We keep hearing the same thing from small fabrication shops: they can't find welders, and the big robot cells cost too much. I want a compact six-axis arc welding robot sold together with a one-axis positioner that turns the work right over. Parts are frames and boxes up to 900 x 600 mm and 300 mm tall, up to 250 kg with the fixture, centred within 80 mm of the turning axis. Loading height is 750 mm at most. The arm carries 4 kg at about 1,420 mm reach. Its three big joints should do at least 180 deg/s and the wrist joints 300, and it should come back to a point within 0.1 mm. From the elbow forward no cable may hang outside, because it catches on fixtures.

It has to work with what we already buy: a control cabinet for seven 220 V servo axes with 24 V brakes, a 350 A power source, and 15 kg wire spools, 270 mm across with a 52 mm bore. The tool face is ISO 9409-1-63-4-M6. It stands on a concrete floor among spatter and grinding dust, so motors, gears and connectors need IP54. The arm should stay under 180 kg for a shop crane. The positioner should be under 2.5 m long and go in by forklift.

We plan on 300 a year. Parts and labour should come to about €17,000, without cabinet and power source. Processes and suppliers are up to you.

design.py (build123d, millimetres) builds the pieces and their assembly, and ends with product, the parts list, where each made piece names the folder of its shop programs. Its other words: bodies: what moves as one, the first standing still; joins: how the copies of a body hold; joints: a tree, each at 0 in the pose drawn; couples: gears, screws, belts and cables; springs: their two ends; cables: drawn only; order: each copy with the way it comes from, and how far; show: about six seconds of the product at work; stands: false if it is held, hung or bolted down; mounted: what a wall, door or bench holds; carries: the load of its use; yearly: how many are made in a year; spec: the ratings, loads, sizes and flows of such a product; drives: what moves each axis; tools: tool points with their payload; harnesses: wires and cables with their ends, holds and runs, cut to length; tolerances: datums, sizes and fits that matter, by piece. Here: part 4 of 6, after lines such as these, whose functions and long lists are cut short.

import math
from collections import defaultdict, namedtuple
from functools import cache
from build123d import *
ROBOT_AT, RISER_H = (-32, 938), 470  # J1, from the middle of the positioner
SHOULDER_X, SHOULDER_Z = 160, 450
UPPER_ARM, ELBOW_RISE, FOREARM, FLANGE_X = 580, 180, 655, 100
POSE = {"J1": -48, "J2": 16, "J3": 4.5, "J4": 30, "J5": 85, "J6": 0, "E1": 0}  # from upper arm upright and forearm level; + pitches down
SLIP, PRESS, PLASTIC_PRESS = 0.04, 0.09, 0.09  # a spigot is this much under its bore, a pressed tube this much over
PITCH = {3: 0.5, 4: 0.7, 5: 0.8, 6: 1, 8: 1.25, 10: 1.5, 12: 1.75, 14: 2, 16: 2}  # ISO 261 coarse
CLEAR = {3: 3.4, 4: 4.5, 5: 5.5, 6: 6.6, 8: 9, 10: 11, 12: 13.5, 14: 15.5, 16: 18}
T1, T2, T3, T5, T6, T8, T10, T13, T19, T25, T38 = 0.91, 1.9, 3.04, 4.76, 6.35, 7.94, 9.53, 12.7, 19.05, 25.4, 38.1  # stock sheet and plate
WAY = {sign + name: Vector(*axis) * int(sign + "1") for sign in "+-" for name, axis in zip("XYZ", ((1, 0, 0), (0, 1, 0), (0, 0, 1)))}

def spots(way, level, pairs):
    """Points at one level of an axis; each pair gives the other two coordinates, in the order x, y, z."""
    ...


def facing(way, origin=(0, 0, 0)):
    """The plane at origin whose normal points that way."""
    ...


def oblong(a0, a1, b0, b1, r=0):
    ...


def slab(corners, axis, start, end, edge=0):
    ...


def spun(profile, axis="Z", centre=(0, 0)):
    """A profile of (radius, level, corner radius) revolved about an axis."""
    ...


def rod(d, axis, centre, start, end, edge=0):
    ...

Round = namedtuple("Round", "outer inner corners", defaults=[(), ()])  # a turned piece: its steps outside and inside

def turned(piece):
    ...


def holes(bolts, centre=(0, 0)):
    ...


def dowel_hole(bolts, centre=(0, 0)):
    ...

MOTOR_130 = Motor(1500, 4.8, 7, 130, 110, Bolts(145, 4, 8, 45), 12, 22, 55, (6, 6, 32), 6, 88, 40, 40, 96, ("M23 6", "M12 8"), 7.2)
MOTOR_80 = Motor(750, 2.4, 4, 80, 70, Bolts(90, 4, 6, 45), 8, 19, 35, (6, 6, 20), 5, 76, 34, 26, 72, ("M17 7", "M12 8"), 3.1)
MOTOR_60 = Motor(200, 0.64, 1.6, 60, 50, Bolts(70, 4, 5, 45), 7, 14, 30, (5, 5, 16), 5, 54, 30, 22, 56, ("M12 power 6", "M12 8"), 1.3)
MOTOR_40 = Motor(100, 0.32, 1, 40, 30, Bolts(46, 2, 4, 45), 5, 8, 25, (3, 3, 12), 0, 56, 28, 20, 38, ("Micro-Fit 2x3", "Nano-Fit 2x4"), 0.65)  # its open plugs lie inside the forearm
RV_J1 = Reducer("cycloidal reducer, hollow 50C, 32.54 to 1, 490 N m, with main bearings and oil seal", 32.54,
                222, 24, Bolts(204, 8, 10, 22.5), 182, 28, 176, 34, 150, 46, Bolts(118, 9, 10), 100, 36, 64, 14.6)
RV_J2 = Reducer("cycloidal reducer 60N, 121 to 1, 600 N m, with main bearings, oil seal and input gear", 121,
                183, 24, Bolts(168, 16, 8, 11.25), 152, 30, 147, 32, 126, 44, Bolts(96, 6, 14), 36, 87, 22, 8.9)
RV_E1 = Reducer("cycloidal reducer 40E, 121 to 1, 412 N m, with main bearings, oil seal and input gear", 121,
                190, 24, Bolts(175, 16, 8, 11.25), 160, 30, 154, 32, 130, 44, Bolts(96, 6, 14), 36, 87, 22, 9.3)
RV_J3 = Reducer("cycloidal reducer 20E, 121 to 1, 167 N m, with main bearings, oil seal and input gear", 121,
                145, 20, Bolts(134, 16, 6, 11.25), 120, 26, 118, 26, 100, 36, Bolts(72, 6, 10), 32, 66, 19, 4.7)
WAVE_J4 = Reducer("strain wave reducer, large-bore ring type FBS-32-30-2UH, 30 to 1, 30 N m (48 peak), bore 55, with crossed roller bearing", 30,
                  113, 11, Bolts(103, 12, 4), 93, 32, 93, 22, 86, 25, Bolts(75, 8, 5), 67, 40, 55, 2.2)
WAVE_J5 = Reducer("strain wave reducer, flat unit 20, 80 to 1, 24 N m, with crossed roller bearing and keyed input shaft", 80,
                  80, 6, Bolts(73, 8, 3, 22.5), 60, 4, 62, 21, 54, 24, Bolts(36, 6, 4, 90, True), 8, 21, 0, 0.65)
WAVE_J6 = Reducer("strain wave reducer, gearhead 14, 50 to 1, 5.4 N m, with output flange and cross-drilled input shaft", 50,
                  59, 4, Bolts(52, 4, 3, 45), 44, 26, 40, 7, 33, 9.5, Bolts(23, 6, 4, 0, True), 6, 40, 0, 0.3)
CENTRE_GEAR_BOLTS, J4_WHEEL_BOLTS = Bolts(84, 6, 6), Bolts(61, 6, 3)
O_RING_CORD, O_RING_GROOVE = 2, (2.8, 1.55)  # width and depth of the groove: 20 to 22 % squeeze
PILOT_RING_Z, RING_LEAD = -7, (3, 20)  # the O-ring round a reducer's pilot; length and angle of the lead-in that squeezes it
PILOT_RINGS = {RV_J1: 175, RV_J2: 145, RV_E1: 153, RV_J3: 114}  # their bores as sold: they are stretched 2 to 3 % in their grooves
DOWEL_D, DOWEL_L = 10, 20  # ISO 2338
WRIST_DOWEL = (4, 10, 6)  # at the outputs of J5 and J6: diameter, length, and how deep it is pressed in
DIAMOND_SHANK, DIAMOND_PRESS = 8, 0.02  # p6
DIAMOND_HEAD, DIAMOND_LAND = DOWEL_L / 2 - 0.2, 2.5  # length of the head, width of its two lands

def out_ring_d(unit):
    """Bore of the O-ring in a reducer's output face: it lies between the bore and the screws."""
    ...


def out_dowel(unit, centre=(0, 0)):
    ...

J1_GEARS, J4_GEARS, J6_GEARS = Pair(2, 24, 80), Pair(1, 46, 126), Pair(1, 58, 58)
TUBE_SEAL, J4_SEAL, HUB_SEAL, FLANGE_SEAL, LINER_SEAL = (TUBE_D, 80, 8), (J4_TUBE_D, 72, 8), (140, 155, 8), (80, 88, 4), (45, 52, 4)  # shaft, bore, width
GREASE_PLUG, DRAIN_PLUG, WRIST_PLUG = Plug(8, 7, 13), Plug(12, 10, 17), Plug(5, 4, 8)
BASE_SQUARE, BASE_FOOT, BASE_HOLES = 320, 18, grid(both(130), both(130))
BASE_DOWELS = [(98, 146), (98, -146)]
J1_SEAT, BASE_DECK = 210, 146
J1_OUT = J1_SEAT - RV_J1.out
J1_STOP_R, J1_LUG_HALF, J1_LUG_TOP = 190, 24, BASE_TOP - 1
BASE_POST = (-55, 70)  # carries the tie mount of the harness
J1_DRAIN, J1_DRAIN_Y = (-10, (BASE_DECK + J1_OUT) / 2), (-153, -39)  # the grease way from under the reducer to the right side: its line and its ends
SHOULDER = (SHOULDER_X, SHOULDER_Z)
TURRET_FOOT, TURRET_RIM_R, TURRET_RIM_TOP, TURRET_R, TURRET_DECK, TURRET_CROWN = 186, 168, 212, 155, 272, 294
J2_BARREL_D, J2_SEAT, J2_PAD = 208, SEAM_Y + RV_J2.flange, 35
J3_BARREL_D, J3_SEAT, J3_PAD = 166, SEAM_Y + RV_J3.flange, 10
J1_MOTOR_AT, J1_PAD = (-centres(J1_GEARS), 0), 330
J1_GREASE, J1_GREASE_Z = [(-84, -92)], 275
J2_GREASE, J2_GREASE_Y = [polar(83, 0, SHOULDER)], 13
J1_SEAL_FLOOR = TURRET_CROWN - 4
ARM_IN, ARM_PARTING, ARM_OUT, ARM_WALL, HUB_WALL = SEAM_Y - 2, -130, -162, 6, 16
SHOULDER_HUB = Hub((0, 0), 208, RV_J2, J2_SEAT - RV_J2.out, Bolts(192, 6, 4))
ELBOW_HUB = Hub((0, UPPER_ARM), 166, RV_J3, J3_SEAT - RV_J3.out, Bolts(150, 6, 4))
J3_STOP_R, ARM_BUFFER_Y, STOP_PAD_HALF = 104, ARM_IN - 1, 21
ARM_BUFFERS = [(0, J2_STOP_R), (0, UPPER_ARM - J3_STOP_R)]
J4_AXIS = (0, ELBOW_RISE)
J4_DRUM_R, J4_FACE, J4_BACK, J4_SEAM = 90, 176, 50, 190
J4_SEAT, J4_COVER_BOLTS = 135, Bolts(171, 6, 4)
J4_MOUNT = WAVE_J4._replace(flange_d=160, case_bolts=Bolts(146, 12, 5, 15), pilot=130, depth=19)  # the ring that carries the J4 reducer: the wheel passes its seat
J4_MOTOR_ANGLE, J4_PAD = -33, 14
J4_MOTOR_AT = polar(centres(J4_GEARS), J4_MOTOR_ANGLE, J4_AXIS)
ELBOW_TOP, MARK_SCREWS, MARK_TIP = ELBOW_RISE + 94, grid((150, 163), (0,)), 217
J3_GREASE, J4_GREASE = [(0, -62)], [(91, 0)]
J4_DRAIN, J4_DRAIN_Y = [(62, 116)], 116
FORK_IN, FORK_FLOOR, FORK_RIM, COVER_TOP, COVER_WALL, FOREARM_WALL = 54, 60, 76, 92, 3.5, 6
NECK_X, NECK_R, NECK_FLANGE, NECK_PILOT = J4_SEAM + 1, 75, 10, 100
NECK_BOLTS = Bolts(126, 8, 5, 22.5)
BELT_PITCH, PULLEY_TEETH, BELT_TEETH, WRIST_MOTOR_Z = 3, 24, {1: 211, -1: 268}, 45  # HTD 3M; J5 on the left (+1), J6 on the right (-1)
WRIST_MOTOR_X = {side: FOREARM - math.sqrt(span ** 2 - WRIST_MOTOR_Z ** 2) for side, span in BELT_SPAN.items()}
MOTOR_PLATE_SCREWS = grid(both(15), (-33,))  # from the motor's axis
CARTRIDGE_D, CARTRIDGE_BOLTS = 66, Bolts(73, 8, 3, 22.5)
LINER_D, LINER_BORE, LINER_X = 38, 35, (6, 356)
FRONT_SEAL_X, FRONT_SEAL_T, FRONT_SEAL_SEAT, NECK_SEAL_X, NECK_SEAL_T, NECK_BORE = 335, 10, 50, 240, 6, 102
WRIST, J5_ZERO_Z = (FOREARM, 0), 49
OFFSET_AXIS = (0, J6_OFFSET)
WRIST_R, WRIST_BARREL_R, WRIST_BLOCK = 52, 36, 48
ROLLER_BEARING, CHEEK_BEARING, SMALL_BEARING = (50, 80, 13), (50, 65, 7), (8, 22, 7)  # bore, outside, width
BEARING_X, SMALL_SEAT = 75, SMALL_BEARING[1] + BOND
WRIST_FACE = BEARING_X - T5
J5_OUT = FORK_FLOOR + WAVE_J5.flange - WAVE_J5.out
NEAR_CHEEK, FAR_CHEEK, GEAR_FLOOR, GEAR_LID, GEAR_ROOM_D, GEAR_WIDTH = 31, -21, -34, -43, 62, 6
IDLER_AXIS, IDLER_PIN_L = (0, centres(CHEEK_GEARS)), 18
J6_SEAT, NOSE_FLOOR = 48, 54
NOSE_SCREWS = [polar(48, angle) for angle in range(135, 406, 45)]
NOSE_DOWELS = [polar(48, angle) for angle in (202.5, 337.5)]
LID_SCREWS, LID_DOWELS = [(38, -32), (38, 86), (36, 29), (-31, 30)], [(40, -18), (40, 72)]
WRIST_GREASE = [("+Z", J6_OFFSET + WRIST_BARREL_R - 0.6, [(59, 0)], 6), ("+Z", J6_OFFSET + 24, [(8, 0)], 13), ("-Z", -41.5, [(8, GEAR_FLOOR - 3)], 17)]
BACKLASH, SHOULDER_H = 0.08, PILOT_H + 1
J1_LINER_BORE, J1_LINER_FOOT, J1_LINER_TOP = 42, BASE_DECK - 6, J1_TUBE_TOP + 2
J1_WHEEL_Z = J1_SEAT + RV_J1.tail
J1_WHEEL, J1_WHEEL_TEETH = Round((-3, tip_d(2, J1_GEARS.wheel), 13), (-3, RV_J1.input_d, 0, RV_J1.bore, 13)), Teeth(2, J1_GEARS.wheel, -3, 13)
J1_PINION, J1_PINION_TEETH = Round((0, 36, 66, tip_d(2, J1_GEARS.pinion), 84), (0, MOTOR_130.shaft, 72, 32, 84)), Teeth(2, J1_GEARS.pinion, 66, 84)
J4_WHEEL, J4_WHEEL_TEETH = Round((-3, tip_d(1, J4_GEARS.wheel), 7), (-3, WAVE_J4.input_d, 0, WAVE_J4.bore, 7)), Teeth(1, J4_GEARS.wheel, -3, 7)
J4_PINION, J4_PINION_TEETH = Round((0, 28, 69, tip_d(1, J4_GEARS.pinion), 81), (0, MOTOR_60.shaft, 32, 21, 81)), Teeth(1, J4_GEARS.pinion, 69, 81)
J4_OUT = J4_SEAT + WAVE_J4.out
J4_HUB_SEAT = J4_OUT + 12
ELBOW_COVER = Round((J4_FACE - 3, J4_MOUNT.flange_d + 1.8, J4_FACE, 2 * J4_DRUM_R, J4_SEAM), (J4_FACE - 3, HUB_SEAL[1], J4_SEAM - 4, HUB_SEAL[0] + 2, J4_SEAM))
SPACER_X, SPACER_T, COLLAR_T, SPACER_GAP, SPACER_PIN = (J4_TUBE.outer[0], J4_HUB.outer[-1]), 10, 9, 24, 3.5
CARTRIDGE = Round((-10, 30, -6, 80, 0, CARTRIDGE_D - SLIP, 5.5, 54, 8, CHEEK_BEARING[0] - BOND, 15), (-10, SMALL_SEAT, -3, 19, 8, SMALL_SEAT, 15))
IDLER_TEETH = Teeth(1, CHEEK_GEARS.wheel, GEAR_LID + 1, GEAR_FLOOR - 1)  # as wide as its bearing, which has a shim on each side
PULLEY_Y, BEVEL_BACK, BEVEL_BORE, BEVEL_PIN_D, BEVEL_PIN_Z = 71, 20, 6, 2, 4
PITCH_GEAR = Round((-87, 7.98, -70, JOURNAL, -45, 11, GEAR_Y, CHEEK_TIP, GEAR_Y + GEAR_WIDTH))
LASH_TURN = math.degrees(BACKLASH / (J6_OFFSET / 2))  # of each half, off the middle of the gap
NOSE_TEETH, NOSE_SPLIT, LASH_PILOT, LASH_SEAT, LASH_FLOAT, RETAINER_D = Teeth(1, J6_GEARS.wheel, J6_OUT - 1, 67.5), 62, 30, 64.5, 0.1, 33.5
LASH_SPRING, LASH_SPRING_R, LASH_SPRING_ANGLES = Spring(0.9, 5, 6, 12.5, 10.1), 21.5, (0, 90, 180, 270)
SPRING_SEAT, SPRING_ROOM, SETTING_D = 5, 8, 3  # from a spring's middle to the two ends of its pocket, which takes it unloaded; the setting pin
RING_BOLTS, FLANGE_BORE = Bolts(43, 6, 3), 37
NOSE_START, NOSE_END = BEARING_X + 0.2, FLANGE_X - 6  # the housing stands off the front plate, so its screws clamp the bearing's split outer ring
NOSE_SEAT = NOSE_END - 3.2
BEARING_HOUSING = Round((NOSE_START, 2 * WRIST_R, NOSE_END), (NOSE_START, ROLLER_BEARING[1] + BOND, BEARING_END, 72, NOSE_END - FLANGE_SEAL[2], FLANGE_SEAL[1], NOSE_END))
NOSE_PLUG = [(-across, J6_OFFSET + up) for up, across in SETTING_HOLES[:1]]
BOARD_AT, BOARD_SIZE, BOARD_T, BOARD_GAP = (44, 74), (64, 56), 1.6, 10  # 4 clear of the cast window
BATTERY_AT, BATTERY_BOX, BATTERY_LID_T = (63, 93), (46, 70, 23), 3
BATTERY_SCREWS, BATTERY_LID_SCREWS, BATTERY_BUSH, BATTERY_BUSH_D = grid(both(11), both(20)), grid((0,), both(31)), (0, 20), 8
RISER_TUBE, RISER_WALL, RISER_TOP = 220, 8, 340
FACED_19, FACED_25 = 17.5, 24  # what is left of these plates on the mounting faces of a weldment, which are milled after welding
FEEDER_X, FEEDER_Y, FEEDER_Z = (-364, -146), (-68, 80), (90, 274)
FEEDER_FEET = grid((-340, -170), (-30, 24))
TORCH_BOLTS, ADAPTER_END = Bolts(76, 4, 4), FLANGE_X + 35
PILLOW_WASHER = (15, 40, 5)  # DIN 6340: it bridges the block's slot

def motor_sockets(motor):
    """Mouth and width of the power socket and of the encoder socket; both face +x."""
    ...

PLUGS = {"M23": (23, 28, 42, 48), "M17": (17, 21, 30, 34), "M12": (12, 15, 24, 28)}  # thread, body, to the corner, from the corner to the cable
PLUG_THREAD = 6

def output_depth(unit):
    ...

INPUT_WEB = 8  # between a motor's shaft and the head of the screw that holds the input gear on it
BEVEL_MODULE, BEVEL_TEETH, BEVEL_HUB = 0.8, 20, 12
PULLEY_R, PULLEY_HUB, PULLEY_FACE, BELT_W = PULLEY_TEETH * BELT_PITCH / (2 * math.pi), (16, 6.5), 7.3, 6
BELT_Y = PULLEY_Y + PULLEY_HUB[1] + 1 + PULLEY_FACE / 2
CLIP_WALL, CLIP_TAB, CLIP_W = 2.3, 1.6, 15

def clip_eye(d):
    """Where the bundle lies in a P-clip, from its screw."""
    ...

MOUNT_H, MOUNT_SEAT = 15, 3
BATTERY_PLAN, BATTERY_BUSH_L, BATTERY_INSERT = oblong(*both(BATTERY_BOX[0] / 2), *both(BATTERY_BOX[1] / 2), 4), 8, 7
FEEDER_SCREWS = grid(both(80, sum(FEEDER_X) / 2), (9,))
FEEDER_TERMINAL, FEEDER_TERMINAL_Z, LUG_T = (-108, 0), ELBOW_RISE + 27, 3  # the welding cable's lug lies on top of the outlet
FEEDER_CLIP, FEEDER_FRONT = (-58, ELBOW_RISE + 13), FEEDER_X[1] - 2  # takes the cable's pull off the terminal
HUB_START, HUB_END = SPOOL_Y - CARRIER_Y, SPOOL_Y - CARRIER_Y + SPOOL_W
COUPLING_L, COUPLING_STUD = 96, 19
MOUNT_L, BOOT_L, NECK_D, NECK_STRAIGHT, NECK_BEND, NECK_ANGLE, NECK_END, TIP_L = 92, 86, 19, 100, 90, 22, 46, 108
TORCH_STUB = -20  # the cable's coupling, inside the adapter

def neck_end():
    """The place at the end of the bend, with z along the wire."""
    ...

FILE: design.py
def make_torch_mount():
    with BuildPart() as mount:
        add(spun([(0, TORCH_STUB), (14, TORCH_STUB), (14, 0), (44, 0, 1), (44, MOUNT_L, 2), (15, MOUNT_L), (15, MOUNT_L + BOOT_L), (0, MOUNT_L + BOOT_L)]))
        with PolarLocations(0, TORCH_BOLTS.count, TORCH_BOLTS.start):
            add(slab(oblong(TORCH_BOLTS.circle / 2 - 4.5, 52, -4.5, 4.5, 4), "Z", 6, 48), mode=Mode.SUBTRACT)
        add([rod(CLEAR[4], "Z", at, 0, 6) for at in holes(TORCH_BOLTS)], mode=Mode.SUBTRACT)
    return mount.part


def make_torch_boot():
    folds = [(42, 0), (42, 24, 5), (30, 34, 2), (32, 46, 4), (23, 54, 2), (25, 66, 4), (17, 74, 2), (18, BOOT_L, 2)]
    with BuildPart() as boot:
        add(spun([(15, MOUNT_L), *[(fold[0], MOUNT_L + fold[1], *fold[2:]) for fold in folds], (15, MOUNT_L + BOOT_L)]))
    return boot.part


def make_torch_neck():
    bend = MOUNT_L + BOOT_L + NECK_STRAIGHT
    with BuildPart() as neck:
        add(rod(NECK_D, "Z", (0, 0), MOUNT_L + BOOT_L, bend))
        with BuildSketch(Plane.XY.offset(bend)):
            Circle(NECK_D / 2)
        revolve(axis=Axis((0, NECK_BEND, bend), (-1, 0, 0)), revolution_arc=NECK_ANGLE)
        add(turned(Round((0, NECK_D, 12, NECK_D + 2, NECK_END))).moved(neck_end()))
    return neck.part


def make_contact_tip():
    with BuildPart() as tip:
        add(spun([(0, 0), (7, 0), (7, 7), (3.5, 9), (3.5, TIP_L - 30), (1, TIP_L), (0, TIP_L)]))
    return tip.part


# ---------------------------------------------------------------- the pose: one frame for each link
WORLD = Location()
F0 = Pos(*ROBOT_AT, RISER_H) * Rot(0, 0, -90)
F1 = F0 * Rot(0, 0, POSE["J1"])
F2 = F1 * Pos(SHOULDER_X, 0, SHOULDER_Z) * Rot(0, POSE["J2"], 0)
F3 = F2 * Pos(0, 0, UPPER_ARM) * Rot(0, POSE["J3"], 0)
F4 = F3 * Pos(0, 0, ELBOW_RISE) * Rot(POSE["J4"], 0, 0)
F5 = F4 * Pos(FOREARM, 0, 0) * Rot(0, POSE["J5"], 0)
F6 = F5 * Rot(POSE["J6"], 0, 0)


def point(frame, *at):
    return [round(v, 3) for v in (frame * Pos(*at)).position]


def heading(frame, way):
    return [round(v, 6) for v in (frame * Pos(WAY.get(way) or Vector(way).normalized())).position - frame.position]


def at(way, level, centre=(0, 0), toward=None):
    """A place whose z points that way and whose x points toward a side."""
    origin = spots(way, level, [centre])[0]
    return Plane(origin=origin, x_dir=WAY.get(toward, toward), z_dir=WAY[way]).location if toward else facing(way, origin).location


# ---------------------------------------------------------------- list of pieces
ORANGE, BLACK, DARK, CREAM = "#f4510c paint", "#17181a paint", "#3b3835 paint", "#d8cdb8 paint"
STEEL, IRON, CAST_ALU, ALU, GEAR_STEEL = "mild steel S235", "ductile iron", "aluminium A356", "aluminium 6061-T6", "alloy steel 42CrMo4"
PIECES, PLACES, BODIES, JOINS, SPRINGS = {}, defaultdict(list), defaultdict(list), [], []


def made(material, finish, *names):
    for name in names:
        PIECES[name] = {"folder": name.lower().replace(" ", "_"), "material": material, "finish": finish}


def bought(name, sold_as, material, finish, grams, threads=(), **more):
    PIECES[name] = {"bought": sold_as, "material": material, "finish": finish, "grams": round(grams, 1), **({"threads": list(threads)} if threads else {}), **more}


def threads(thread, way, level, pairs, depth, male=False, pitch=None):
    return [{"male": male, "d": thread, "pitch": pitch or PITCH[thread], "from": list(p), "to": list(p - WAY[way] * depth)} for p in spots(way, level, pairs)]


made(IRON, ORANGE, "Base", "Turret", "Upper arm")
made("cast iron", ORANGE, "Headstock")
made(CAST_ALU, ORANGE, "Elbow housing", "Forearm", "Left forearm cover", "Right forearm cover", "Wrist body")
made(ALU, ORANGE, "Elbow cover", "Wrist front plate", "Wrist gear lid", "Shoulder cap", "Elbow cap")
made(ALU, "aluminium", "J4 hub", "J4 reducer ring", "J6 input housing", "Zero mark", "Angle stop", "Rating plate")
made(ALU, "#202022 anodised", "Flange bearing housing")
made(GEAR_STEEL, "bright steel", "J1 centre gear", "J1 pinion", "J4 wheel", "J4 pinion", "Pitch gear", "Idler", "Cross gear", "J6 pinion", "Lash gear", "Ring gear", "Hub sleeve")
made(GEAR_STEEL, "blackened steel", "Tool flange", "Flange liner", "J1 cable tube", "J4 hollow shaft")
made(GEAR_STEEL, ORANGE, "Stop pin")
made("spring steel", "bright steel", "Lash spring", "Lash retainer")
made("acetal (POM)", "black plastic", "J1 liner", "Cable liner", "Liner spacer", "Feeder bush")
made("foam", "black rubber", "Front seal", "Neck seal")  # closed-cell EPDM
made("phenolic laminate", "black plastic", "Torch adapter", "Table strip", "Table bush")
made("acrylic", "#b89880 clear", "Guard back", "Guard band")
made("rubber NBR", "black rubber", "Connector gasket")
made("FR4", "green plastic", "Encoder board")
made(STEEL, "zinc steel", "Motor plate")
made(STEEL, DARK, "Floor plate", "Riser column", "Riser top", "Faceplate", "Head hanger", "Tail hanger", "Tail shaft")
made(STEEL, BLACK, "Connector plate", "Bracket back", "Bracket shelf", "Bracket gusset", "Frame rail", "Front frame rail", "Frame end", "Table lug")
made(STEEL, CREAM, "Spool post", "Spool carrier", "Conduit arm")
made(STEEL, "#7a665c oiled steel", "Table")  # bare: the welding current returns through it
made("steel C45", "blackened steel", "Strap")
made(STEEL, "blackened steel", "Strap packing", "Bearing shim")
made(STEEL, ORANGE, "Bed side", "Bed rib", "Bed top", "Head bed top", "Fork pocket", "Foot", "Gusset", "Headstock cover", "Socket plate", "Head plate", "Tail plate", "Hood front", "Hood back", "Hood slope", "Hood top", "Hood flange",
     *[f"{end} {piece}" for end in ("Head", "Tail") for piece in ("pad", "column foot", "column face", "column side")])
PIECES["Riser gusset"] = {**PIECES["Gusset"], "finish": DARK}

for servo in (MOTOR_130, MOTOR_80, MOTOR_60, MOTOR_40):
    label, sold = f"Motor {servo.square}", f"AC servo motor {servo.watts} W, 220 V, {servo.amps} A, {servo.torque} N m, 3000 rpm (5000 top), with 24 V brake of {1.5 * servo.torque:.1f} N m and 17-bit absolute encoder"
    sockets = [threads(d, "+X", mouth[0], [mouth[1:]], PLUG_THREAD, True, 1) if plug[:3] in PLUGS else () for plug, (mouth, d) in zip(servo.plugs, motor_sockets(servo))]
    bought(label + " stator", sold, "steel", "aluminium" if servo is MOTOR_60 else BLACK, 560 * servo.kg, sockets[0])
    bought(label + " rotor", sold, "steel", "bright steel", 240 * servo.kg, threads(servo.end_thread, "+Z", servo.shaft_length, [(0, 0)], 16) if servo.end_thread else ())
    bought(label + " brake", sold, "steel", BLACK, 160 * servo.kg)
    bought(label + " encoder", sold, "aluminium", BLACK, 40 * servo.kg, sockets[1])
    bought(f"Key {servo.shaft}", "parallel key DIN6885 A {} x {} x {}".format(*servo.key), "steel C45", "bright steel", math.prod(servo.key) * 0.0075)
for size, (nut, across, _, _) in PLUGS.items():
    bought("Plug " + size, f"angled cable plug {size}, keyed, IP67", "zinc", BLACK, 0.004 * across ** 3, threads(nut, "+Z", 0, [(0, 0)], PLUG_THREAD, pitch=1))
for label, gearbox, input_bolts in (("J1 reducer", RV_J1, CENTRE_GEAR_BOLTS), ("J2 reducer", RV_J2, None), ("E1 reducer", RV_E1, None),
                                    ("J3 reducer", RV_J3, None), ("J4 reducer", WAVE_J4, J4_WHEEL_BOLTS), ("J5 reducer", WAVE_J5, None), ("J6 reducer", WAVE_J6, None)):
    bought(label + " case", gearbox.name, "alloy steel", "grey steel", 500 * gearbox.kg)
    bought(label + " output", gearbox.name, "alloy steel", "bright steel", 440 * gearbox.kg, threads(gearbox.out_bolts.thread, "+Z", gearbox.out, holes(gearbox.out_bolts), output_depth(gearbox)))
    bought(label + " input", gearbox.name, "alloy steel", "bright steel", 60 * gearbox.kg if gearbox.bore else gearbox.input_d, threads(input_bolts.thread, "-Z", -gearbox.tail, holes(input_bolts), 14) if input_bolts else ())
for ring, share in (("outer ring", 0.6), ("inner ring", 0.4)):
    bought("Flange bearing " + ring, "crossed roller bearing RB5013 UU, sealed, 50 x 80 x 13", "bearing steel", "ground steel", 270 * share)
    bought("Cheek bearing " + ring, "thin section bearing 50 x 65 x 7, radial, sealed, 6.1 kN", "bearing steel", "ground steel", 52 * share)
    PIECES["Bearing 608 " + ring] = {"bought": "BEARING 608"}
for label, size, grams in (("Tube seal", TUBE_SEAL, 39), ("J4 seal", J4_SEAL, 31), ("Hub seal", HUB_SEAL, 60), ("Flange seal", FLANGE_SEAL, 9), ("Liner seal", LINER_SEAL, 4.5)):
    bought(label, "rotary shaft seal {} x {} x {}, type A, nbr".format(*size), "rubber", "black rubber", grams)
bought("Tube bung", f"slit sealing insert with collar, for twelve cables in a {J1_LINER_BORE} bore, nbr", "rubber", "black rubber", 35)
bought("Mitre gear", "mitre gear module 0.8, 20 teeth, bore 6, hub drilled for a 2 mm pin, hardened", "hardened steel", "bright steel", 9)
bought("Spring pin", f"slotted spring pin ISO 8752 {BEVEL_PIN_D} x {BEVEL_HUB}, heavy duty, 2.82 kN", "spring steel", "oiled spring steel", 0.2, flexible=True)
bought("Pulley", "timing pulley HTD 3M, 24 teeth, 6 mm belt, bore 8 with keyway", "aluminium 6061", "aluminium", 12, threads(4, "+Y", PULLEY_HUB[0] / 2, [(0, PULLEY_HUB[1] / 2)], 4))
for label, teeth in (("J5 belt", BELT_TEETH[1]), ("J6 belt", BELT_TEETH[-1])):
    bought(label, f"timing belt round-tooth 3 mm, 6 wide, endless, {teeth * BELT_PITCH} long, {teeth} teeth", "rubber", "black rubber", 0.04 * teeth, flexible=True)
for label, size, grams in (("Grease plug", GREASE_PLUG, 5), ("Drain plug", DRAIN_PLUG, 13), ("Wrist plug", WRIST_PLUG, 1.6)):
    bought(label, f"sealing screw plug M{size.thread}, with collar and bonded seal", "steel", "zinc steel", grams, threads(size.thread, "+Z", 0, [(0, 0)], size.length, True))
bought("Buffer", "polyurethane bush 22 x 36 x 20, 90 Shore A", "polyurethane", "#f4510c plastic", 15)
bought("Diamond pin", f"diamond locating pin, hardened and ground, shank {DIAMOND_SHANK} p6 x {DOWEL_L // 2}, head {DOWEL_D - SLIP:g} x {DIAMOND_HEAD}", "hardened steel", "ground steel", 8)
bought("End washer 30", "shaft end washer 30 x 6.6 x 4", "steel", "blackened steel", 21)
bought("End washer 20", "shaft end washer 20 x 5.5 x 3", "steel", "blackened steel", 7)
bought("Earth lock washer", "serrated lock washer DIN6798 A 4.3", "spring steel", "zinc steel", 0.2)
bought("Frame earth washer", "serrated lock washer DIN6798 A 8.4", "spring steel", "zinc steel", 0.8)
bought("Lug screw", "cap screw and captive conical spring washer, DIN6900-5, M10 x 20", "steel", "zinc steel", 28, threads(10, "+Z", 0, [(0, 0)], 17.5, True))
bought("Idler shim", "shim washer DIN988 8 x 12 x 1", "steel", "bright steel", 0.5)
bought("Clamp washer", "heavy washer DIN6340 13 x 35 x 5", "steel", "blackened steel", 32)
bought("Pillow block washer", "heavy washer DIN6340 {} x {} x {}".format(*PILLOW_WASHER), "steel", "blackened steel", 42)
bought("Insulating washer", "insulating washer 8.4 x 24 x 3, glass laminate", "phenolic laminate", "black plastic", 2)
bought("Table washer", "insulating washer 13 x 30 x 3, glass laminate", "phenolic laminate", "black plastic", 2.5)
bought("Tie mount", "cable tie mount for M6, for ties up to 9 wide", "PA6", "black plastic", 5.5)
for size, length, stud, grams in ((3, BOARD_GAP, 6, 2), (6, 30, 10, 22), (6, 60, 10, 43)):
    bought(f"Standoff M{size}x{length}", f"male-female hexagon standoff M{size} x {length} + {stud}, brass", "brass", "brass", grams,
           threads(size, "+Z", 0, [(0, 0)], stud, True) + threads(size, "+Z", length, [(0, 0)], 2 * size))
bought("Eye bolt", "eye bolt DIN580 M12, 340 kg", "forged steel C15E", ORANGE, 163, threads(12, "+Z", 0, [(0, 0)], 20.5, True))
bought("Motor socket", "heavy-duty bulkhead socket, size 16B, two levers, earthed frame with crimp modules for 250 V: two of 3 x 40 A and 4 x 10 A, 6 x 16 A, 18 x 10 A", "aluminium", "grey paint", 300)
bought("Bulkhead socket", "heavy-duty bulkhead socket, size 10B, two levers, 42 crimp contacts 10 A", "aluminium", "grey paint", 220)
for label, kind in (("Power socket", "M23, 5 poles and earth, 28 A"), ("Signal socket", "M17, 8 poles")):
    bought(label, f"circular panel socket {kind}, square flange, crimp contacts", "brass", "nickel", 70)
BATTERY = "encoder battery box, IP65, with screwed lid, leads and two lithium cells ER18505, 3.6 V 4 Ah, each behind its own Schottky diode"
bought("Battery box", BATTERY, "ABS", "black plastic", 95, threads(3, "-Z", 0, BATTERY_SCREWS, BATTERY_INSERT) + threads(3, "+Z", BATTERY_BOX[2], BATTERY_LID_SCREWS, BATTERY_INSERT))
bought("Battery lid", BATTERY, "ABS", "black plastic", 10)
bought("Pillow block", "self-aligning pillow block bearing, series P208, for a 40 shaft", "cast iron", "green paint", 1720)
bought("Pillow block ring", PIECES["Pillow block"]["bought"], "bearing steel", "bright steel", 279, threads(8, "+Z", 26, [(24, 0)], 6))
FEEDER = "robot wire feeder, four rolls, 24 V 80 W motor, gas valve, Euro outlet"
bought("Wire feeder", FEEDER, "steel", BLACK, 6200, threads(8, "-Z", FEEDER_Z[0], FEEDER_FEET, 15) + threads(4, "+Z", FEEDER_Z[1] - 2, FEEDER_SCREWS, 10)
       + threads(10, "+Z", FEEDER_TERMINAL_Z, [FEEDER_TERMINAL], 18) + threads(6, "+X", FEEDER_FRONT, [FEEDER_CLIP], 12))
bought("Feeder cover", FEEDER, "steel", "#d0403f paint", 750)
bought("Feeder latch", FEEDER, "ABS", "black plastic", 20)
bought("Spool", "spool of welding wire 1.2 mm, D270, 15 kg", "PS", "#14161c plastic", 700)
bought("Wire coil", PIECES["Spool"]["bought"], "steel", "copper", 15000)
SPOOL_HUB = "spool hub for 52 mm bores, with friction brake and nut"
bought("Spool spindle", SPOOL_HUB, "steel", "zinc steel", 600, threads(12, "-Z", 0, [(0, 0)], 30))
bought("Spool sleeve", SPOOL_HUB, "PA6", "black plastic", 180, threads(48, "+Z", HUB_END + 8, [(0, 0)], 8, True, 2))
bought("Spool nut", "spool hub nut M48 x 2", "PA6", "black plastic", 22, threads(48, "+Z", 8, [(0, 0)], 8, pitch=2))
bought("Conduit coupling", "wire conduit bulkhead coupling M12, with insulating liner", "brass", "nickel", 150, threads(12, "+Z", 0, [(0, 0)], COUPLING_STUD, True))
TORCH = "robot MIG torch 350 A, 22 degree neck, with switched collision mount"
bought("Torch mount", TORCH, "aluminium", "#dfe3e4 paint", 1250)
bought("Torch boot", TORCH, "rubber", "black rubber", 120)
bought("Torch neck", TORCH, "copper", BLACK, 420)
bought("Contact tip", TORCH, "copper", "copper", 35)
bought("Work box", "workpiece: tacked steel box", "steel", "#4f4146 steel", 20000, prop=True)
bought("Work pipe", "workpiece: steel pipe", "steel", "#54423f steel", 4700, prop=True)
bought("Work plate", "workpiece: steel plate", "steel", "#54423f steel", 1630, prop=True)

# The wrist's pairs of dowel holes are each reamed in one set-up, and their places are measured.
DOWEL_POSITION = 0.02
TOLERANCES = {piece: {"features": [{"at": [round(v, 3) for v in hole], "size": "H7", "position": DOWEL_POSITION} for hole in dowel_holes]} for piece, dowel_holes in {
    "Wrist body": spots("X", WRIST_FACE - 3, NOSE_DOWELS) + spots("Y", GEAR_LID + 4, LID_DOWELS),
    "Wrist gear lid": spots("Z", 4, LID_DOWELS),
    "Flange bearing housing": spots("Z", NOSE_START + 3, NOSE_DOWELS)}.items()}


# ---------------------------------------------------------------- order of assembly
# Cap screws are class 12.9. Those on cable lugs have lock washers; all others but the straps' are set with medium thread locker, which also seals holes that go through.
# Bearing rings in or on aluminium are bonded with retaining compound of the grade that a puller undoes.
# Elbow cover, forearm covers, hub caps, wrist lid and plate and the headstock's cover and socket plate are bedded in silicone; locker, silicone and grease aren't drawn
class Bench:
    """A run of assembly steps. It keeps the frame and the body that the next pieces belong to."""

    def __init__(self, body, frame):
        self.steps, self.body, self.frame = [], body, frame

    def on(self, body, frame):
        self.body, self.frame = body, frame

    def place(self, piece, where, body=None):
        PLACES[piece].append(self.frame * where)
        name = f"{piece}-{len(PLACES[piece])}"
        BODIES[body or self.body].append(name)
        return name

    def step(self, names, way, travel, aside=None, far=120, **more):
        """aside, far: the side that the pieces are brought in from, before their last straight move."""
        if aside:
            more["path"] = [[round(length * v, 3) for v in heading(self.frame, move)] for move, length in ((way, travel), (aside, far))]
        elif way and self.steps:
            more.update({"from": heading(self.frame, way), "travel": travel})
        self.steps.append({"put": names, **more})

    def put(self, piece, where=WORLD, way=None, travel=60, body=None, aside=None, **joins):
        """One copy, or one at each of a list of places. joins: press=copy, weld=[copies] and so on."""
        names = [self.place(piece, one, body) for one in (where if isinstance(where, list) else [where])]
        self.step(names, way, travel, aside)
        JOINS.extend([name, other, kind] for name in names for kind, others in joins.items() for other in ([others] if isinstance(others, str) else others))
        return names if isinstance(where, list) else names[0]

    def fit(self, name, group, way, travel, **more):
        self.steps.append({"group": name, "steps": group.steps})
        self.step(["@" + name], way if len(self.steps) > 1 else None, travel, **more)

    def standard(self, piece, sold_as, *args, **more):
        PIECES[piece] = {"bought": sold_as}
        return self.put(piece, *args, **more)

    def screws(self, thread, length, way, level, pairs, body=None, within=WORLD, clear=1, aside=None):
        return self.standard(f"Screw M{thread}x{length}", f"ISO4762 M{thread}x{length}", [within * at(way, level, pair) for pair in pairs], tuple(heading(within, way)), length + clear, body, aside)

    def screws_from_the_sides(self, thread, length, way, level, pairs, clear=1):
        """Screws under an overhang: each comes in from the nearest side."""
        nearest = lambda pair: max(WAY, key=lambda side: WAY[side].dot(spots(way, 0, [pair])[0]))
        for side in dict.fromkeys(map(nearest, pairs)):
            self.screws(thread, length, way, level, [pair for pair in pairs if nearest(pair) == side], clear=clear, aside=side)

    def bolts(self, thread, length, way, level, pairs, finish=ORANGE, aside=None):
        self.standard(f"Bolt M{thread}x{length}", f"ISO4017 M{thread}x{length}", [at(way, level, pair) for pair in pairs], way, length + 1, aside=aside)
        PIECES[f"Bolt M{thread}x{length}"]["finish"] = finish

    def set_screw(self, thread, length, hub, z, shaft_d, body=None, aside=None):
        """Along +x of the hub, with its tip on the shaft."""
        self.standard(f"Set screw M{thread}x{length}", f"ISO4026 M{thread}x{length}", hub * at("+X", shaft_d / 2 + length, (0, z)), tuple(heading(hub, "+X")), 20 if aside else 60, body, aside)

    def dowels(self, d, length, way, level, pairs, host, body=None, within=WORLD):
        self.standard(f"Dowel {d}x{length}", f"ISO2338 {d}x{length}", [within * at(way, level, pair) for pair in pairs], tuple(heading(within, way)), length, body, press=host)

    def wrist_dowel(self, unit, way, face, host, body=None, within=WORLD):
        d, length, depth = WRIST_DOWEL
        self.dowels(d, length, way, face - int(way[0] + "1") * depth, dowel_hole(unit.out_bolts), host, body, within)

    def diamond_pin(self, unit, way, face, host, centre=(0, 0)):
        """Pressed into the bare link, so that no reducer's bearing takes the force; its flats face the axis."""
        outward = tuple(spots(way, 0, out_dowel(unit))[0])
        self.put("Diamond pin", at(way, face, out_dowel(unit, centre)[0], outward), way, press=host)

    def key(self, motor, shaft, host, body=None):
        self.put(f"Key {motor.shaft}", shaft, tuple(heading(shaft, "+X")), 10, body, press=host)

    def mitre_gear(self, where, shaft, body=None):
        gear = self.put("Mitre gear", where, tuple(heading(where, "+Z")), body=body)
        self.put("Spring pin", where * at("+X", -BEVEL_HUB / 2, (0, BEVEL_PIN_Z)), tuple(heading(where, "+X")), BEVEL_HUB, body, press=[shaft, gear])

    def stop(self, axis, way, level, pair, host):
        stop, seat = Bench(self.body, self.frame), at(way, level, pair)
        pin = stop.put("Stop pin", seat, press=host)
        stop.put("Buffer", seat, tuple(-WAY[way]), press=pin)
        self.fit(axis + " stop", stop, way, 60)

    def o_ring(self, bore, face, body=None):
        self.standard(f"O-ring {bore}x{O_RING_CORD}", f"ORING {bore}x{O_RING_CORD}", face * Pos(0, 0, O_RING_CORD / 2 - O_RING_GROOVE[1]), tuple(heading(face, "+Z")), 100, body)

    def bearing(self, name, where, way, travel, outer, inner):
        """outer, inner: the body of that ring, then the copy that it is joined to and how."""
        rings = [self.place(f"{name} {ring} ring", where, body) for ring, (body, *_) in (("outer", outer), ("inner", inner))]
        self.step(rings, way, travel)
        JOINS.extend([ring, *join] for ring, (_, *join) in zip(rings, (outer, inner)) if join)
        return rings

    def reducer(self, name, where, way, output, input_, travel=150):
        """output, input_: the body and the place of that part."""
        self.step([self.place(name + " case", where), self.place(name + " output", output[1], output[0]), self.place(name + " input", input_[1], input_[0])], way, travel)

    def pilot_ring(self, unit, seat):
        ring = f"O-ring {PILOT_RINGS[unit]}x{O_RING_CORD}"
        bought(ring, f"O-ring {PILOT_RINGS[unit]} x {O_RING_CORD}, nbr 70", "rubber", "black rubber", 0.012 * unit.pilot)
        self.put(ring, seat * Pos(0, 0, PILOT_RING_Z), tuple(heading(seat, "-Z")), 100)

    def battery_box(self, face, centre, thickness, screw):
        """On the outside of a plate that faces -x, screwed on from within."""
        seat, height = at("-X", face, centre, "-Y"), BATTERY_BOX[2]
        self.step([self.place("Battery box", seat), self.place("Battery lid", seat * Pos(0, 0, height))], "-X", 20)
        self.screws(3, screw, "-Z", -thickness, BATTERY_SCREWS, within=seat)
        self.screws(3, 8, "+Z", height + BATTERY_LID_T, BATTERY_LID_SCREWS, within=seat)

    def earth_screw(self, way, level, pair):
        """A lug lies between washer and head."""
        self.put("Earth lock washer", at(way, level, pair), way)
        self.standard("Earth screw", "ISO4762 M4x6", at(way, level, pair) * Pos(0, 0, 1.5), way)

    def plugs(self, way, level, pairs, piece="Grease plug"):
        self.put(piece, [at(way, level, pair) for pair in pairs], way, 12)

    def motor_plugs(self, axis, exits):
        """The angled plugs of a large motor, in the product's frame; exits: the ways that their cables leave."""
        unit = MOTORS[axis]
        out = tuple(heading(unit["place"], "+X"))
        for name, plug, (mouth, _), way in zip(("power", "encoder"), unit["motor"].plugs, motor_sockets(unit["motor"]), exits):
            unit[name + " plug"] = self.put("Plug " + plug[:3], Plane(point(unit["place"], *mouth), way, out).location, out)

    def clip(self, name, d, way, level, pair, toward, post=0, under=0, kind="P-clip", finish="zinc steel"):
        """A P-clip for the harness, on a post if it has one; toward: from the bundle to the screw; under: the post of another clip, in its screw's place."""
        if post:
            self.put(f"Standoff M6x{post}", at(way, level, pair), way, 11)
        level += int(way[0] + "1") * post
        bought(f"{kind} {d:g}", f"cushioned cable clip DIN3016, {d:g} x 15, for M6", "zinc steel", finish, 6 + 0.4 * d)
        seat = at(way, level, pair, toward)
        clip = self.put(f"{kind} {d:g}", seat, way, 12)
        CLIPS[name] = {"by": clip, "at": point(self.frame * seat, *clip_eye(d)), "along": heading(self.frame * seat, "+Y")}
        level += int(way[0] + "1") * CLIP_TAB
        if under:
            self.put(f"Standoff M6x{under}", at(way, level, pair), way, 11)
        else:
            self.screws(6, 10, way, level, [pair])


CLIPS, MOTORS, STACKED_POST = {}, {}, 30


def motor_group(axis, motor, body, frame, where, rotor=None):
    """A motor on the bench, with its key and the O-ring of its flange."""
    bench, name, rotor = Bench(body, frame), f"Motor {motor.square}", rotor or where
    parts = {part: bench.place(f"{name} {part}", where) for part in ("stator", "brake", "encoder")}
    parts["rotor"] = bench.place(name + " rotor", rotor, axis + " rotor")
    bench.step(list(parts.values()), None, 0)
    MOTORS[axis] = {**parts, "motor": motor, "place": frame * where}
    bench.key(motor, rotor, parts["rotor"], axis + " rotor")
    if motor.end_thread:
        bench.o_ring(motor.pilot + 3, where)
    return bench


def cycloidal_joint(bench, axis, unit, motor, seat, moves, turn, exits=()):
    """Reducer, motor and input screw of J2, J3 or the positioner. turn: of the output, about the unit's axis. exits: of plugs that go in with the motor."""
    out, back, output = tuple(heading(seat, "+Z")), tuple(heading(seat, "-Z")), seat * Rot(0, 0, turn)
    flange = seat * Pos(0, 0, -unit.tail - SHOULDER_H)
    gearbox, name = Bench(bench.body, bench.frame), axis + " reducer"
    gearbox.reducer(name, seat, None, (moves, output), (axis + " rotor", seat))
    gearbox.pilot_ring(unit, seat)
    bench.fit(axis + " gearing", gearbox, out, 150)
    bench.screws(unit.case_bolts.thread, 5 * unit.case_bolts.thread, "+Z", unit.flange, holes(unit.case_bolts), within=seat, clear=60)
    servo = motor_group(axis, motor, bench.body, bench.frame, flange)
    servo.motor_plugs(axis, exits)
    bench.fit(axis + " motor", servo, back, 260 if exits else 70)
    bench.screws(motor.bolts.thread, {8: 25, 6: 20}[motor.bolts.thread], "-Z", -motor.flange, holes(motor.bolts), within=flange)
    bench.screws(motor.end_thread, 20, "+Z", motor.shaft_length + 1 + INPUT_WEB, [(0, 0)], axis + " rotor", flange)
    bench.o_ring(out_ring_d(unit), output * Pos(0, 0, unit.out), moves)

def build_riser(bench):
    floor = bench.put("Floor plate", Pos(0, 0, -RISER_H))
    column = bench.put("Riser column", Pos(0, 0, T19 - RISER_H), "+Z", weld=floor)  # all welds are MAG fillets
    bench.put("Riser gusset", [Rot(0, 0, turn) * at("-Y", T10 / 2, (RISER_TUBE / 2, T19 - RISER_H)) for turn in (0, 90, 180, 270)], "+Z", 450, weld=[floor, column])
    top = bench.put("Riser top", Pos(0, 0, -FACED_25), "+Z", weld=column)
    bench.dowels(DOWEL_D, DOWEL_L, "+Z", -DOWEL_L / 2, BASE_DOWELS, top)


TIE_MOUNT = at("-Z", BASE_DECK - 60, BASE_POST, (BASE_POST[1], -BASE_POST[0], 0))  # along the coil of the harness


def build_first_axis(main):
    """Turret, reducer and base are joined upside down, then set on the riser."""
    bench, back = Bench("turret", F1), Rot(0, 0, -POSE["J1"])
    turret = bench.put("Turret")
    bench.put("Tube seal", at("-Z", J1_SEAL_FLOOR), "-Z", 160, press=turret)
    gearbox, mesh = Bench("turret", F1), Rot(0, 0, 180 / J1_GEARS.wheel)
    gearbox.reducer("J1 reducer", at("-Z", J1_SEAT), None, ("base", back * at("-Z", J1_SEAT)), ("J1 centre gear", mesh * at("-Z", J1_SEAT)))
    gearbox.pilot_ring(RV_J1, at("-Z", J1_SEAT))
    gearbox.put("J1 centre gear", mesh * Pos(0, 0, J1_WHEEL_Z), "+Z", body="J1 centre gear")
    gearbox.screws(6, 25, "+Z", J1_WHEEL_Z + J1_WHEEL_TEETH.end, holes(CENTRE_GEAR_BOLTS), "J1 centre gear", mesh)
    bench.fit("J1 gearing", gearbox, "-Z", 140)
    bench.screws(10, 40, "-Z", J1_SEAT - RV_J1.flange, holes(RV_J1.case_bolts))
    bench.stop("J1", "-Z", TURRET_FOOT, (J1_STOP_R, 0), turret)
    bench.on("base", F0)
    bench.o_ring(out_ring_d(RV_J1), at("-Z", J1_OUT))
    base = Bench("base", F0)
    casting = base.put("Base")
    base.diamond_pin(RV_J1, "+Z", J1_OUT, casting)
    base.put("J1 cable tube", way="+Z", press=casting)
    base.put("J1 liner", way="+Z", travel=170, body="J1 liner")
    base.plugs("-Y", J1_DRAIN_Y[0], [J1_DRAIN], "Drain plug")
    bench.fit("base with tube", base, "-Z", 170)
    bench.screws(10, 35, "-Z", BASE_DECK, holes(RV_J1.out_bolts))
    bench.put("Standoff M6x60", at("-Z", BASE_DECK, BASE_POST), "-Z", 11)
    bench.put("Tie mount", TIE_MOUNT, "-Z", 12)
    bench.screws(6, 10, "+Z", MOUNT_SEAT, [(0, 0)], within=TIE_MOUNT)
    main.fit("first axis", bench, "+Z", 60)
    main.screws_from_the_sides(16, 40, "+Z", BASE_FOOT, BASE_HOLES, clear=4)
    main.on("turret", F1)
    flange = at("-Z", J1_PAD, J1_MOTOR_AT, "-X")
    motor = motor_group("J1", MOTOR_130, "turret", F1, flange)
    motor.put("J1 pinion", flange * Pos(0, 0, SHOULDER_H), "-Z", body="J1 rotor")
    motor.put("End washer 30", flange * Pos(0, 0, SHOULDER_H + J1_PINION.inner[2]), "-Z", body="J1 rotor")
    motor.screws(6, 35, "+Z", SHOULDER_H + J1_PINION.inner[2] + 4, [(0, 0)], "J1 rotor", flange)
    main.fit("J1 motor", motor, "+Z", 110)
    main.screws(8, 25, "+Z", J1_PAD + MOTOR_130.flange, holes(MOTOR_130.bolts, J1_MOTOR_AT))
    main.plugs("+Z", J1_GREASE_Z, J1_GREASE)


def build_upper_arm(main):
    cycloidal_joint(main, "J2", RV_J2, MOTOR_130, at("-Y", J2_SEAT, SHOULDER, "+Z"), "upper arm", -90 - POSE["J2"])
    main.plugs("+Y", J2_GREASE_Y, J2_GREASE)
    main.on("upper arm", F2)
    arm = Bench("upper arm", F2)
    casting = arm.put("Upper arm")
    for hub in (SHOULDER_HUB, ELBOW_HUB):
        arm.diamond_pin(hub.unit, "+Y", hub.out, casting, hub.centre)
    for axis, pair in zip(("J2", "J3"), ARM_BUFFERS):
        arm.stop(axis, "+Y", ARM_BUFFER_Y, pair, casting)
    main.fit("arm with buffers", arm, "-Y", 60)
    main.screws(14, 35, "-Y", SHOULDER_HUB.out - HUB_WALL, holes(RV_J2.out_bolts))
    elbow = Bench("elbow", F3)
    elbow.put("Elbow housing")
    cycloidal_joint(elbow, "J3", RV_J3, MOTOR_80, at("-Y", J3_SEAT, (0, 0), "-X"), "upper arm", 180 + POSE["J3"])
    main.fit("elbow with J3", elbow, "+Y", 60)
    main.screws(10, 30, "-Y", ELBOW_HUB.out - HUB_WALL, holes(RV_J3.out_bolts, ELBOW_HUB.centre))
    for name, hub in (("Shoulder cap", SHOULDER_HUB), ("Elbow cap", ELBOW_HUB)):
        main.put(name, at("-Y", ARM_OUT, hub.centre), "-Y")
        main.screws(4, 10, "-Y", ARM_OUT - T3, holes(hub.cap_bolts, hub.centre))
        main.plugs("-Y", ARM_OUT, [hub.centre])


def build_fourth_axis(main):
    main.on("elbow", F3)
    main.plugs("+Y", J3_PAD - 1, J3_GREASE)
    main.plugs("+Z", ELBOW_TOP - 1, J4_GREASE)
    main.plugs("+Y", J4_DRAIN_Y, J4_DRAIN)
    axis, to_motor = at("+X", 0, J4_AXIS), Rot(0, 0, J4_MOTOR_ANGLE)
    seat, wheel = axis * Pos(0, 0, J4_SEAT), axis * to_motor * Rot(0, 0, 180 / J4_GEARS.wheel)
    gearbox = Bench("elbow", F3)
    gearbox.put("J4 reducer ring", seat)
    gearbox.reducer("J4 reducer", seat, "+X", ("forearm", seat * Rot(0, 0, POSE["J4"])), ("J4 wheel", wheel * Pos(0, 0, J4_SEAT)))
    gearbox.screws(4, 20, "+Z", WAVE_J4.flange, holes(WAVE_J4.case_bolts), within=seat)
    gearbox.put("J4 wheel", wheel * at("-Z", J4_SEAT - WAVE_J4.tail), "-X", body="J4 wheel")
    gearbox.screws(3, 16, "-Z", J4_SEAT - WAVE_J4.tail - J4_WHEEL_TEETH.end, holes(J4_WHEEL_BOLTS), "J4 wheel", wheel)
    main.fit("J4 gearing", gearbox, "+X", 120)
    main.screws(5, 20, "+X", J4_SEAT + J4_MOUNT.flange, holes(J4_MOUNT.case_bolts, J4_AXIS))
    rotor = at("+X", J4_PAD, J4_MOTOR_AT, "-Y") * to_motor
    motor = motor_group("J4", MOTOR_60, "elbow", F3, at("+X", J4_PAD, J4_MOTOR_AT, "+Z"), rotor)
    motor.put("J4 pinion", rotor * Pos(0, 0, SHOULDER_H), "+X", body="J4 rotor")
    motor.put("End washer 20", rotor * Pos(0, 0, SHOULDER_H + J4_PINION.inner[2]), "+X", body="J4 rotor")
    motor.screws(5, 20, "+Z", SHOULDER_H + J4_PINION.inner[2] + 3, [(0, 0)], "J4 rotor", rotor)
    main.fit("J4 motor", motor, "-X", 100)
    main.screws(5, 16, "-X", J4_PAD - MOTOR_60.flange, holes(MOTOR_60.bolts, J4_MOTOR_AT))
    cover = Bench("elbow", F3)
    cover.put("Hub seal", at("-X", ELBOW_COVER.inner[2], J4_AXIS), "-X", press=cover.put("Elbow cover", axis))
    main.fit("elbow cover", cover, "+X", 200)
    main.screws(4, 22, "+X", J4_SEAM, holes(J4_COVER_BOLTS, J4_AXIS))
    main.on("forearm", F4)
    shaft = Bench("forearm", F4)
    hub = shaft.put("J4 hub", at("+X", 0))
    shaft.put("Hub sleeve", at("+X", 0), "-X", press=hub)
    tube = shaft.put("J4 hollow shaft", at("+X", 0), "-X", press=hub)
    spacers = {way: at(way, x, toward="+Z") for x, way in zip(SPACER_X, ("-X", "+X"))}
    for way, spacer in spacers.items():
        shaft.put("Liner spacer", spacer, way, press=tube)
    shaft.put("Cable liner", at("+X", LINER_X[0], toward="+Z"), "+X", 200)
    for spacer in spacers.values():
        shaft.set_screw(4, 8, spacer, SPACER_PIN, LINER_BORE + 0.2)
    main.o_ring(out_ring_d(WAVE_J4), at("+X", J4_OUT))
    main.fit("J4 shaft", shaft, "+X", 180)
    main.screws(5, 20, "+X", J4_HUB_SEAT, holes(WAVE_J4.out_bolts))
    main.on("elbow", F3)
    main.put("J4 seal", at("+X", J4_BACK, J4_AXIS), "-X", 50, press="Elbow housing-1")


def build_wrist():
    bench, along, across = Bench("wrist", F5), at("+X", 0), at("+Y", 0, OFFSET_AXIS, "+X")
    body = bench.put("Wrist body")
    bench.wrist_dowel(WAVE_J5, "+Y", J5_OUT, body)  # with a horn anvil under the ear
    cross = Bench("J6 cross shaft", F5)
    gear = cross.put("Cross gear", across)
    for y in (GEAR_FLOOR, GEAR_FLOOR + SMALL_BEARING[2]):
        cross.bearing("Bearing 608", at("+Y", y, OFFSET_AXIS), "+Y", 40, ("wrist", body, "glue"), ("J6 cross shaft", gear, "press"))
    cross.mitre_gear(across * Pos(0, 0, -BEVEL_BACK), gear)
    bench.fit("cross shaft", cross, "-Y", 60)
    bench.dowels(SMALL_BEARING[0], IDLER_PIN_L, "-Y", GEAR_LID + IDLER_PIN_L, [IDLER_AXIS], body)
    bench.put("Idler shim", at("-Y", GEAR_FLOOR, IDLER_AXIS), "-Y")
    idler = Bench("J6 idler", F5)
    gear = idler.put("Idler", at("+Y", 0, IDLER_AXIS, "+X"))
    idler.bearing("Bearing 608", at("+Y", IDLER_TEETH.start, IDLER_AXIS), "-Y", 20, ("J6 idler", gear, "press"), ("wrist", f"Dowel {SMALL_BEARING[0]}x{IDLER_PIN_L}-1", "press"))
    bench.fit("idler with bearing", idler, "-Y", 40)
    bench.put("Idler shim", at("-Y", IDLER_TEETH.start, IDLER_AXIS), "-Y")
    bench.dowels(3, 16, "-Y", GEAR_LID + 8, LID_DOWELS, body)
    bench.put("Wrist gear lid", at("-Y", GEAR_LID), "-Y")
    bench.screws(3, 12, "-Y", GEAR_LID - 6, LID_SCREWS)
    head, pinion = Bench("wrist", F5), at("+X", 0, OFFSET_AXIS, "+Z") * Rot(0, 0, LASH_TURN)
    output, bevel = pinion * Pos(0, 0, J6_SEAT), at("-X", BEVEL_BACK, OFFSET_AXIS, "-Y") * Rot(0, 0, 180 / BEVEL_TEETH)
    head.reducer("J6 reducer", at("+X", J6_SEAT, OFFSET_AXIS), None, ("J6 pinion", output), ("J6 input", bevel * at("-Z", BEVEL_BACK - J6_SEAT)))
    head.wrist_dowel(WAVE_J6, "+Z", WAVE_J6.out, "J6 reducer output-1", "J6 pinion", output)
    head.mitre_gear(bevel, "J6 reducer input-1", "J6 input")
    bench.fit("J6 gearhead", head, "+X", 80)
    bench.screws(3, 10, "+X", J6_SEAT + WAVE_J6.flange, holes(WAVE_J6.case_bolts, OFFSET_AXIS))
    bench.put("Liner seal", at("+X", NOSE_FLOOR - LINER_SEAL[2]), "+X", press=body)
    bench.put("J6 pinion", pinion, "+X", body="J6 pinion")
    springs = [pinion * Rot(0, 0, angle) * at("-Y", SPRING_SEAT, (LASH_SPRING_R, NOSE_SPLIT)) for angle in LASH_SPRING_ANGLES]
    for name, seat in zip(bench.put("Lash spring", springs, "+X", body="J6 pinion"), springs):
        SPRINGS.append({"copy": name, "from": ["J6 pinion", point(F5 * seat, 0, 0, 0)], "to": ["J6 pinion", point(F5 * seat, 0, 0, LASH_SPRING.fitted_length)]})
    bench.put("Lash gear", pinion * Rot(0, 0, -2 * LASH_TURN), "+X", body="J6 pinion")  # the halves give by a third of a degree at most, and move as one body
    bench.put("Lash retainer", pinion * Pos(0, 0, LASH_SEAT), "+X", body="J6 pinion")
    bench.screws(4, 14, "+Z", LASH_SEAT + T1, holes(WAVE_J6.out_bolts), "J6 pinion", pinion)
    bench.dowels(3, 16, "+X", WRIST_FACE - 6, NOSE_DOWELS, body)
    bench.put("Wrist front plate", at("+X", WRIST_FACE), "+X")
    nose = Bench("wrist", F5)
    housing = nose.put("Flange bearing housing", along)
    nose.bearing("Flange bearing", at("+X", BEARING_X), "-X", 30, ("wrist", housing, "glue"), ("flange",))
    nose.put("Flange seal", at("-X", BEARING_HOUSING.inner[4] + FLANGE_SEAL[2]), "+X", press=housing)
    nose.on("flange", F6)
    nose.put("Tool flange", along, "+X")
    nose.put("Ring gear", along, "-X")
    nose.screws(3, 16, "-X", NOSE_SPLIT, holes(RING_BOLTS))
    nose.put("Flange liner", along, "-X", glue="Tool flange-1")
    bench.fit("flange with bearing", nose, "+X", 40)
    bench.screws(3, 30, "+X", NOSE_SEAT, NOSE_SCREWS)
    for port in [*WRIST_GREASE, ("+X", BEARING_X, NOSE_PLUG)]:
        bench.plugs(*port[:3], "Wrist plug")
    return bench


def build_forearm(main):
    bench = Bench("forearm", F4)
    forearm = bench.put("Forearm")
    for name, x in (("Front seal", FRONT_SEAL_X), ("Neck seal", NECK_SEAL_X)):
        bench.put(name, at("+X", x), "-X", x + 20 - NECK_X, press=forearm)
    bench.fit("wrist", build_wrist(), "+X", 160)
    gearbox, seat = Bench("forearm", F4), at("-Y", FORK_FLOOR + WAVE_J5.flange, WRIST)
    output = seat * Rot(0, 0, -POSE["J5"])
    shafts = {"J5": at("+Y", FORK_FLOOR, WRIST, "-Z"), "J6": at("-Y", -FORK_FLOOR, WRIST, "-X") * Rot(0, 0, -POSE["J5"])}  # the driven ones, with x toward their keys
    gearbox.reducer("J5 reducer", seat, None, ("wrist", output), ("J5 input", seat * Rot(0, 0, -90)))
    gearbox.key(MOTOR_40, shafts["J5"], "J5 reducer input-1", "J5 input")
    bench.fit("J5 gearing", gearbox, "+Y", 60)
    bench.screws(3, 12, "+Y", FORK_FLOOR + WAVE_J5.flange, holes(WAVE_J5.case_bolts, WRIST))
    bench.on("wrist", F5)
    bench.screws(4, 18, "-Y", NEAR_CHEEK, holes(WAVE_J5.out_bolts))
    bench.standard("Set screw M10x10", "ISO4026 M10x10", [at("-Y", GEAR_FLOOR, pair) for pair in holes(WAVE_J5.out_bolts)], "-Y")
    cartridge = Bench("forearm", F4)
    housing = cartridge.put("J6 input housing", at("+Y", -FORK_FLOOR, WRIST))
    cartridge.bearing("Cheek bearing", at("+Y", -WRIST_R, WRIST), "+Y", 20, ("wrist", "Wrist gear lid-1", "glue"), ("forearm", housing, "glue"))  # the compound sets where the J5 reducer has put the wrist
    pitch = Bench("J6 pitch shaft", F5)
    gear = pitch.put("Pitch gear", at("+Y", 0, toward="-X"))  # its face stands on the anvil while each bearing is pressed on by the inner ring
    rings = ("forearm", housing, "glue"), ("J6 pitch shaft", gear, "press")
    pitch.on("forearm", F4)
    pitch.bearing("Bearing 608", at("+Y", CARTRIDGE.inner[4] - FORK_FLOOR, WRIST), "-Y", 45, *rings)
    cartridge.fit("pitch shaft", pitch, "+Y", 60)
    cartridge.bearing("Bearing 608", at("+Y", CARTRIDGE.inner[0] - FORK_FLOOR, WRIST), "-Y", 30, *rings)
    cartridge.on("J6 pitch shaft", F5)
    cartridge.key(MOTOR_40, at("-Y", -FORK_FLOOR, toward="-X"), gear)
    bench.on("forearm", F4)
    bench.fit("J6 input", cartridge, "-Y", 60)
    bench.screws(3, 12, "-Y", CARTRIDGE.outer[2] - FORK_FLOOR, holes(CARTRIDGE_BOLTS, WRIST))
    for axis, side, way, driven in (("J5", 1, "+Y", "J5 input"), ("J6", -1, "-Y", "J6 pitch shaft")):
        centre = (WRIST_MOTOR_X[side], WRIST_MOTOR_Z)
        flange, rotor = (at(way, side * FORK_FLOOR, centre, toward) for toward in ((-side, 0, 0), (0, 0, -side)))
        motor = motor_group(axis, MOTOR_40, "forearm", F4, flange, rotor)
        motor.put("Motor plate", flange, way)
        motor.screws(4, 10, "-Z", -MOTOR_40.flange, holes(MOTOR_40.bolts), within=flange)
        for host, shaft, body, shaft_d in ((motor, rotor, axis + " rotor", 8), (bench, shafts[axis], driven, 8 if side > 0 else PITCH_GEAR.outer[1])):
            hub = shaft * Pos(0, 0, PULLEY_Y - FORK_FLOOR)
            host.put("Pulley", hub, way, body=body)
            host.set_screw(4, 4, hub * Rot(0, 0, 90), PULLEY_HUB[1] / 2, shaft_d, body, way)
        bench.fit(axis + " motor", motor, way, 130)
        bench.screws(4, 10, "+Z", T5, MOTOR_PLATE_SCREWS, within=flange)
        bench.step([bench.place(axis + " belt", at(way, side * BELT_Y, centre, (FOREARM - centre[0], 0, -centre[1])))], None, 0, in_place="wound")  # endless: slipped over the pulleys with the motor slid forward
    main.on("forearm", F4)
    main.fit("forearm with wrist", bench, "+X", 180)
    main.screws_from_the_sides(5, 20, "+X", NECK_X + NECK_FLANGE, holes(NECK_BOLTS))
    main.on("elbow", F3)
    main.put("Zero mark", at("+Z", ELBOW_TOP), "+Z")
    main.screws(4, 12, "+Z", ELBOW_TOP + T6, MARK_SCREWS)
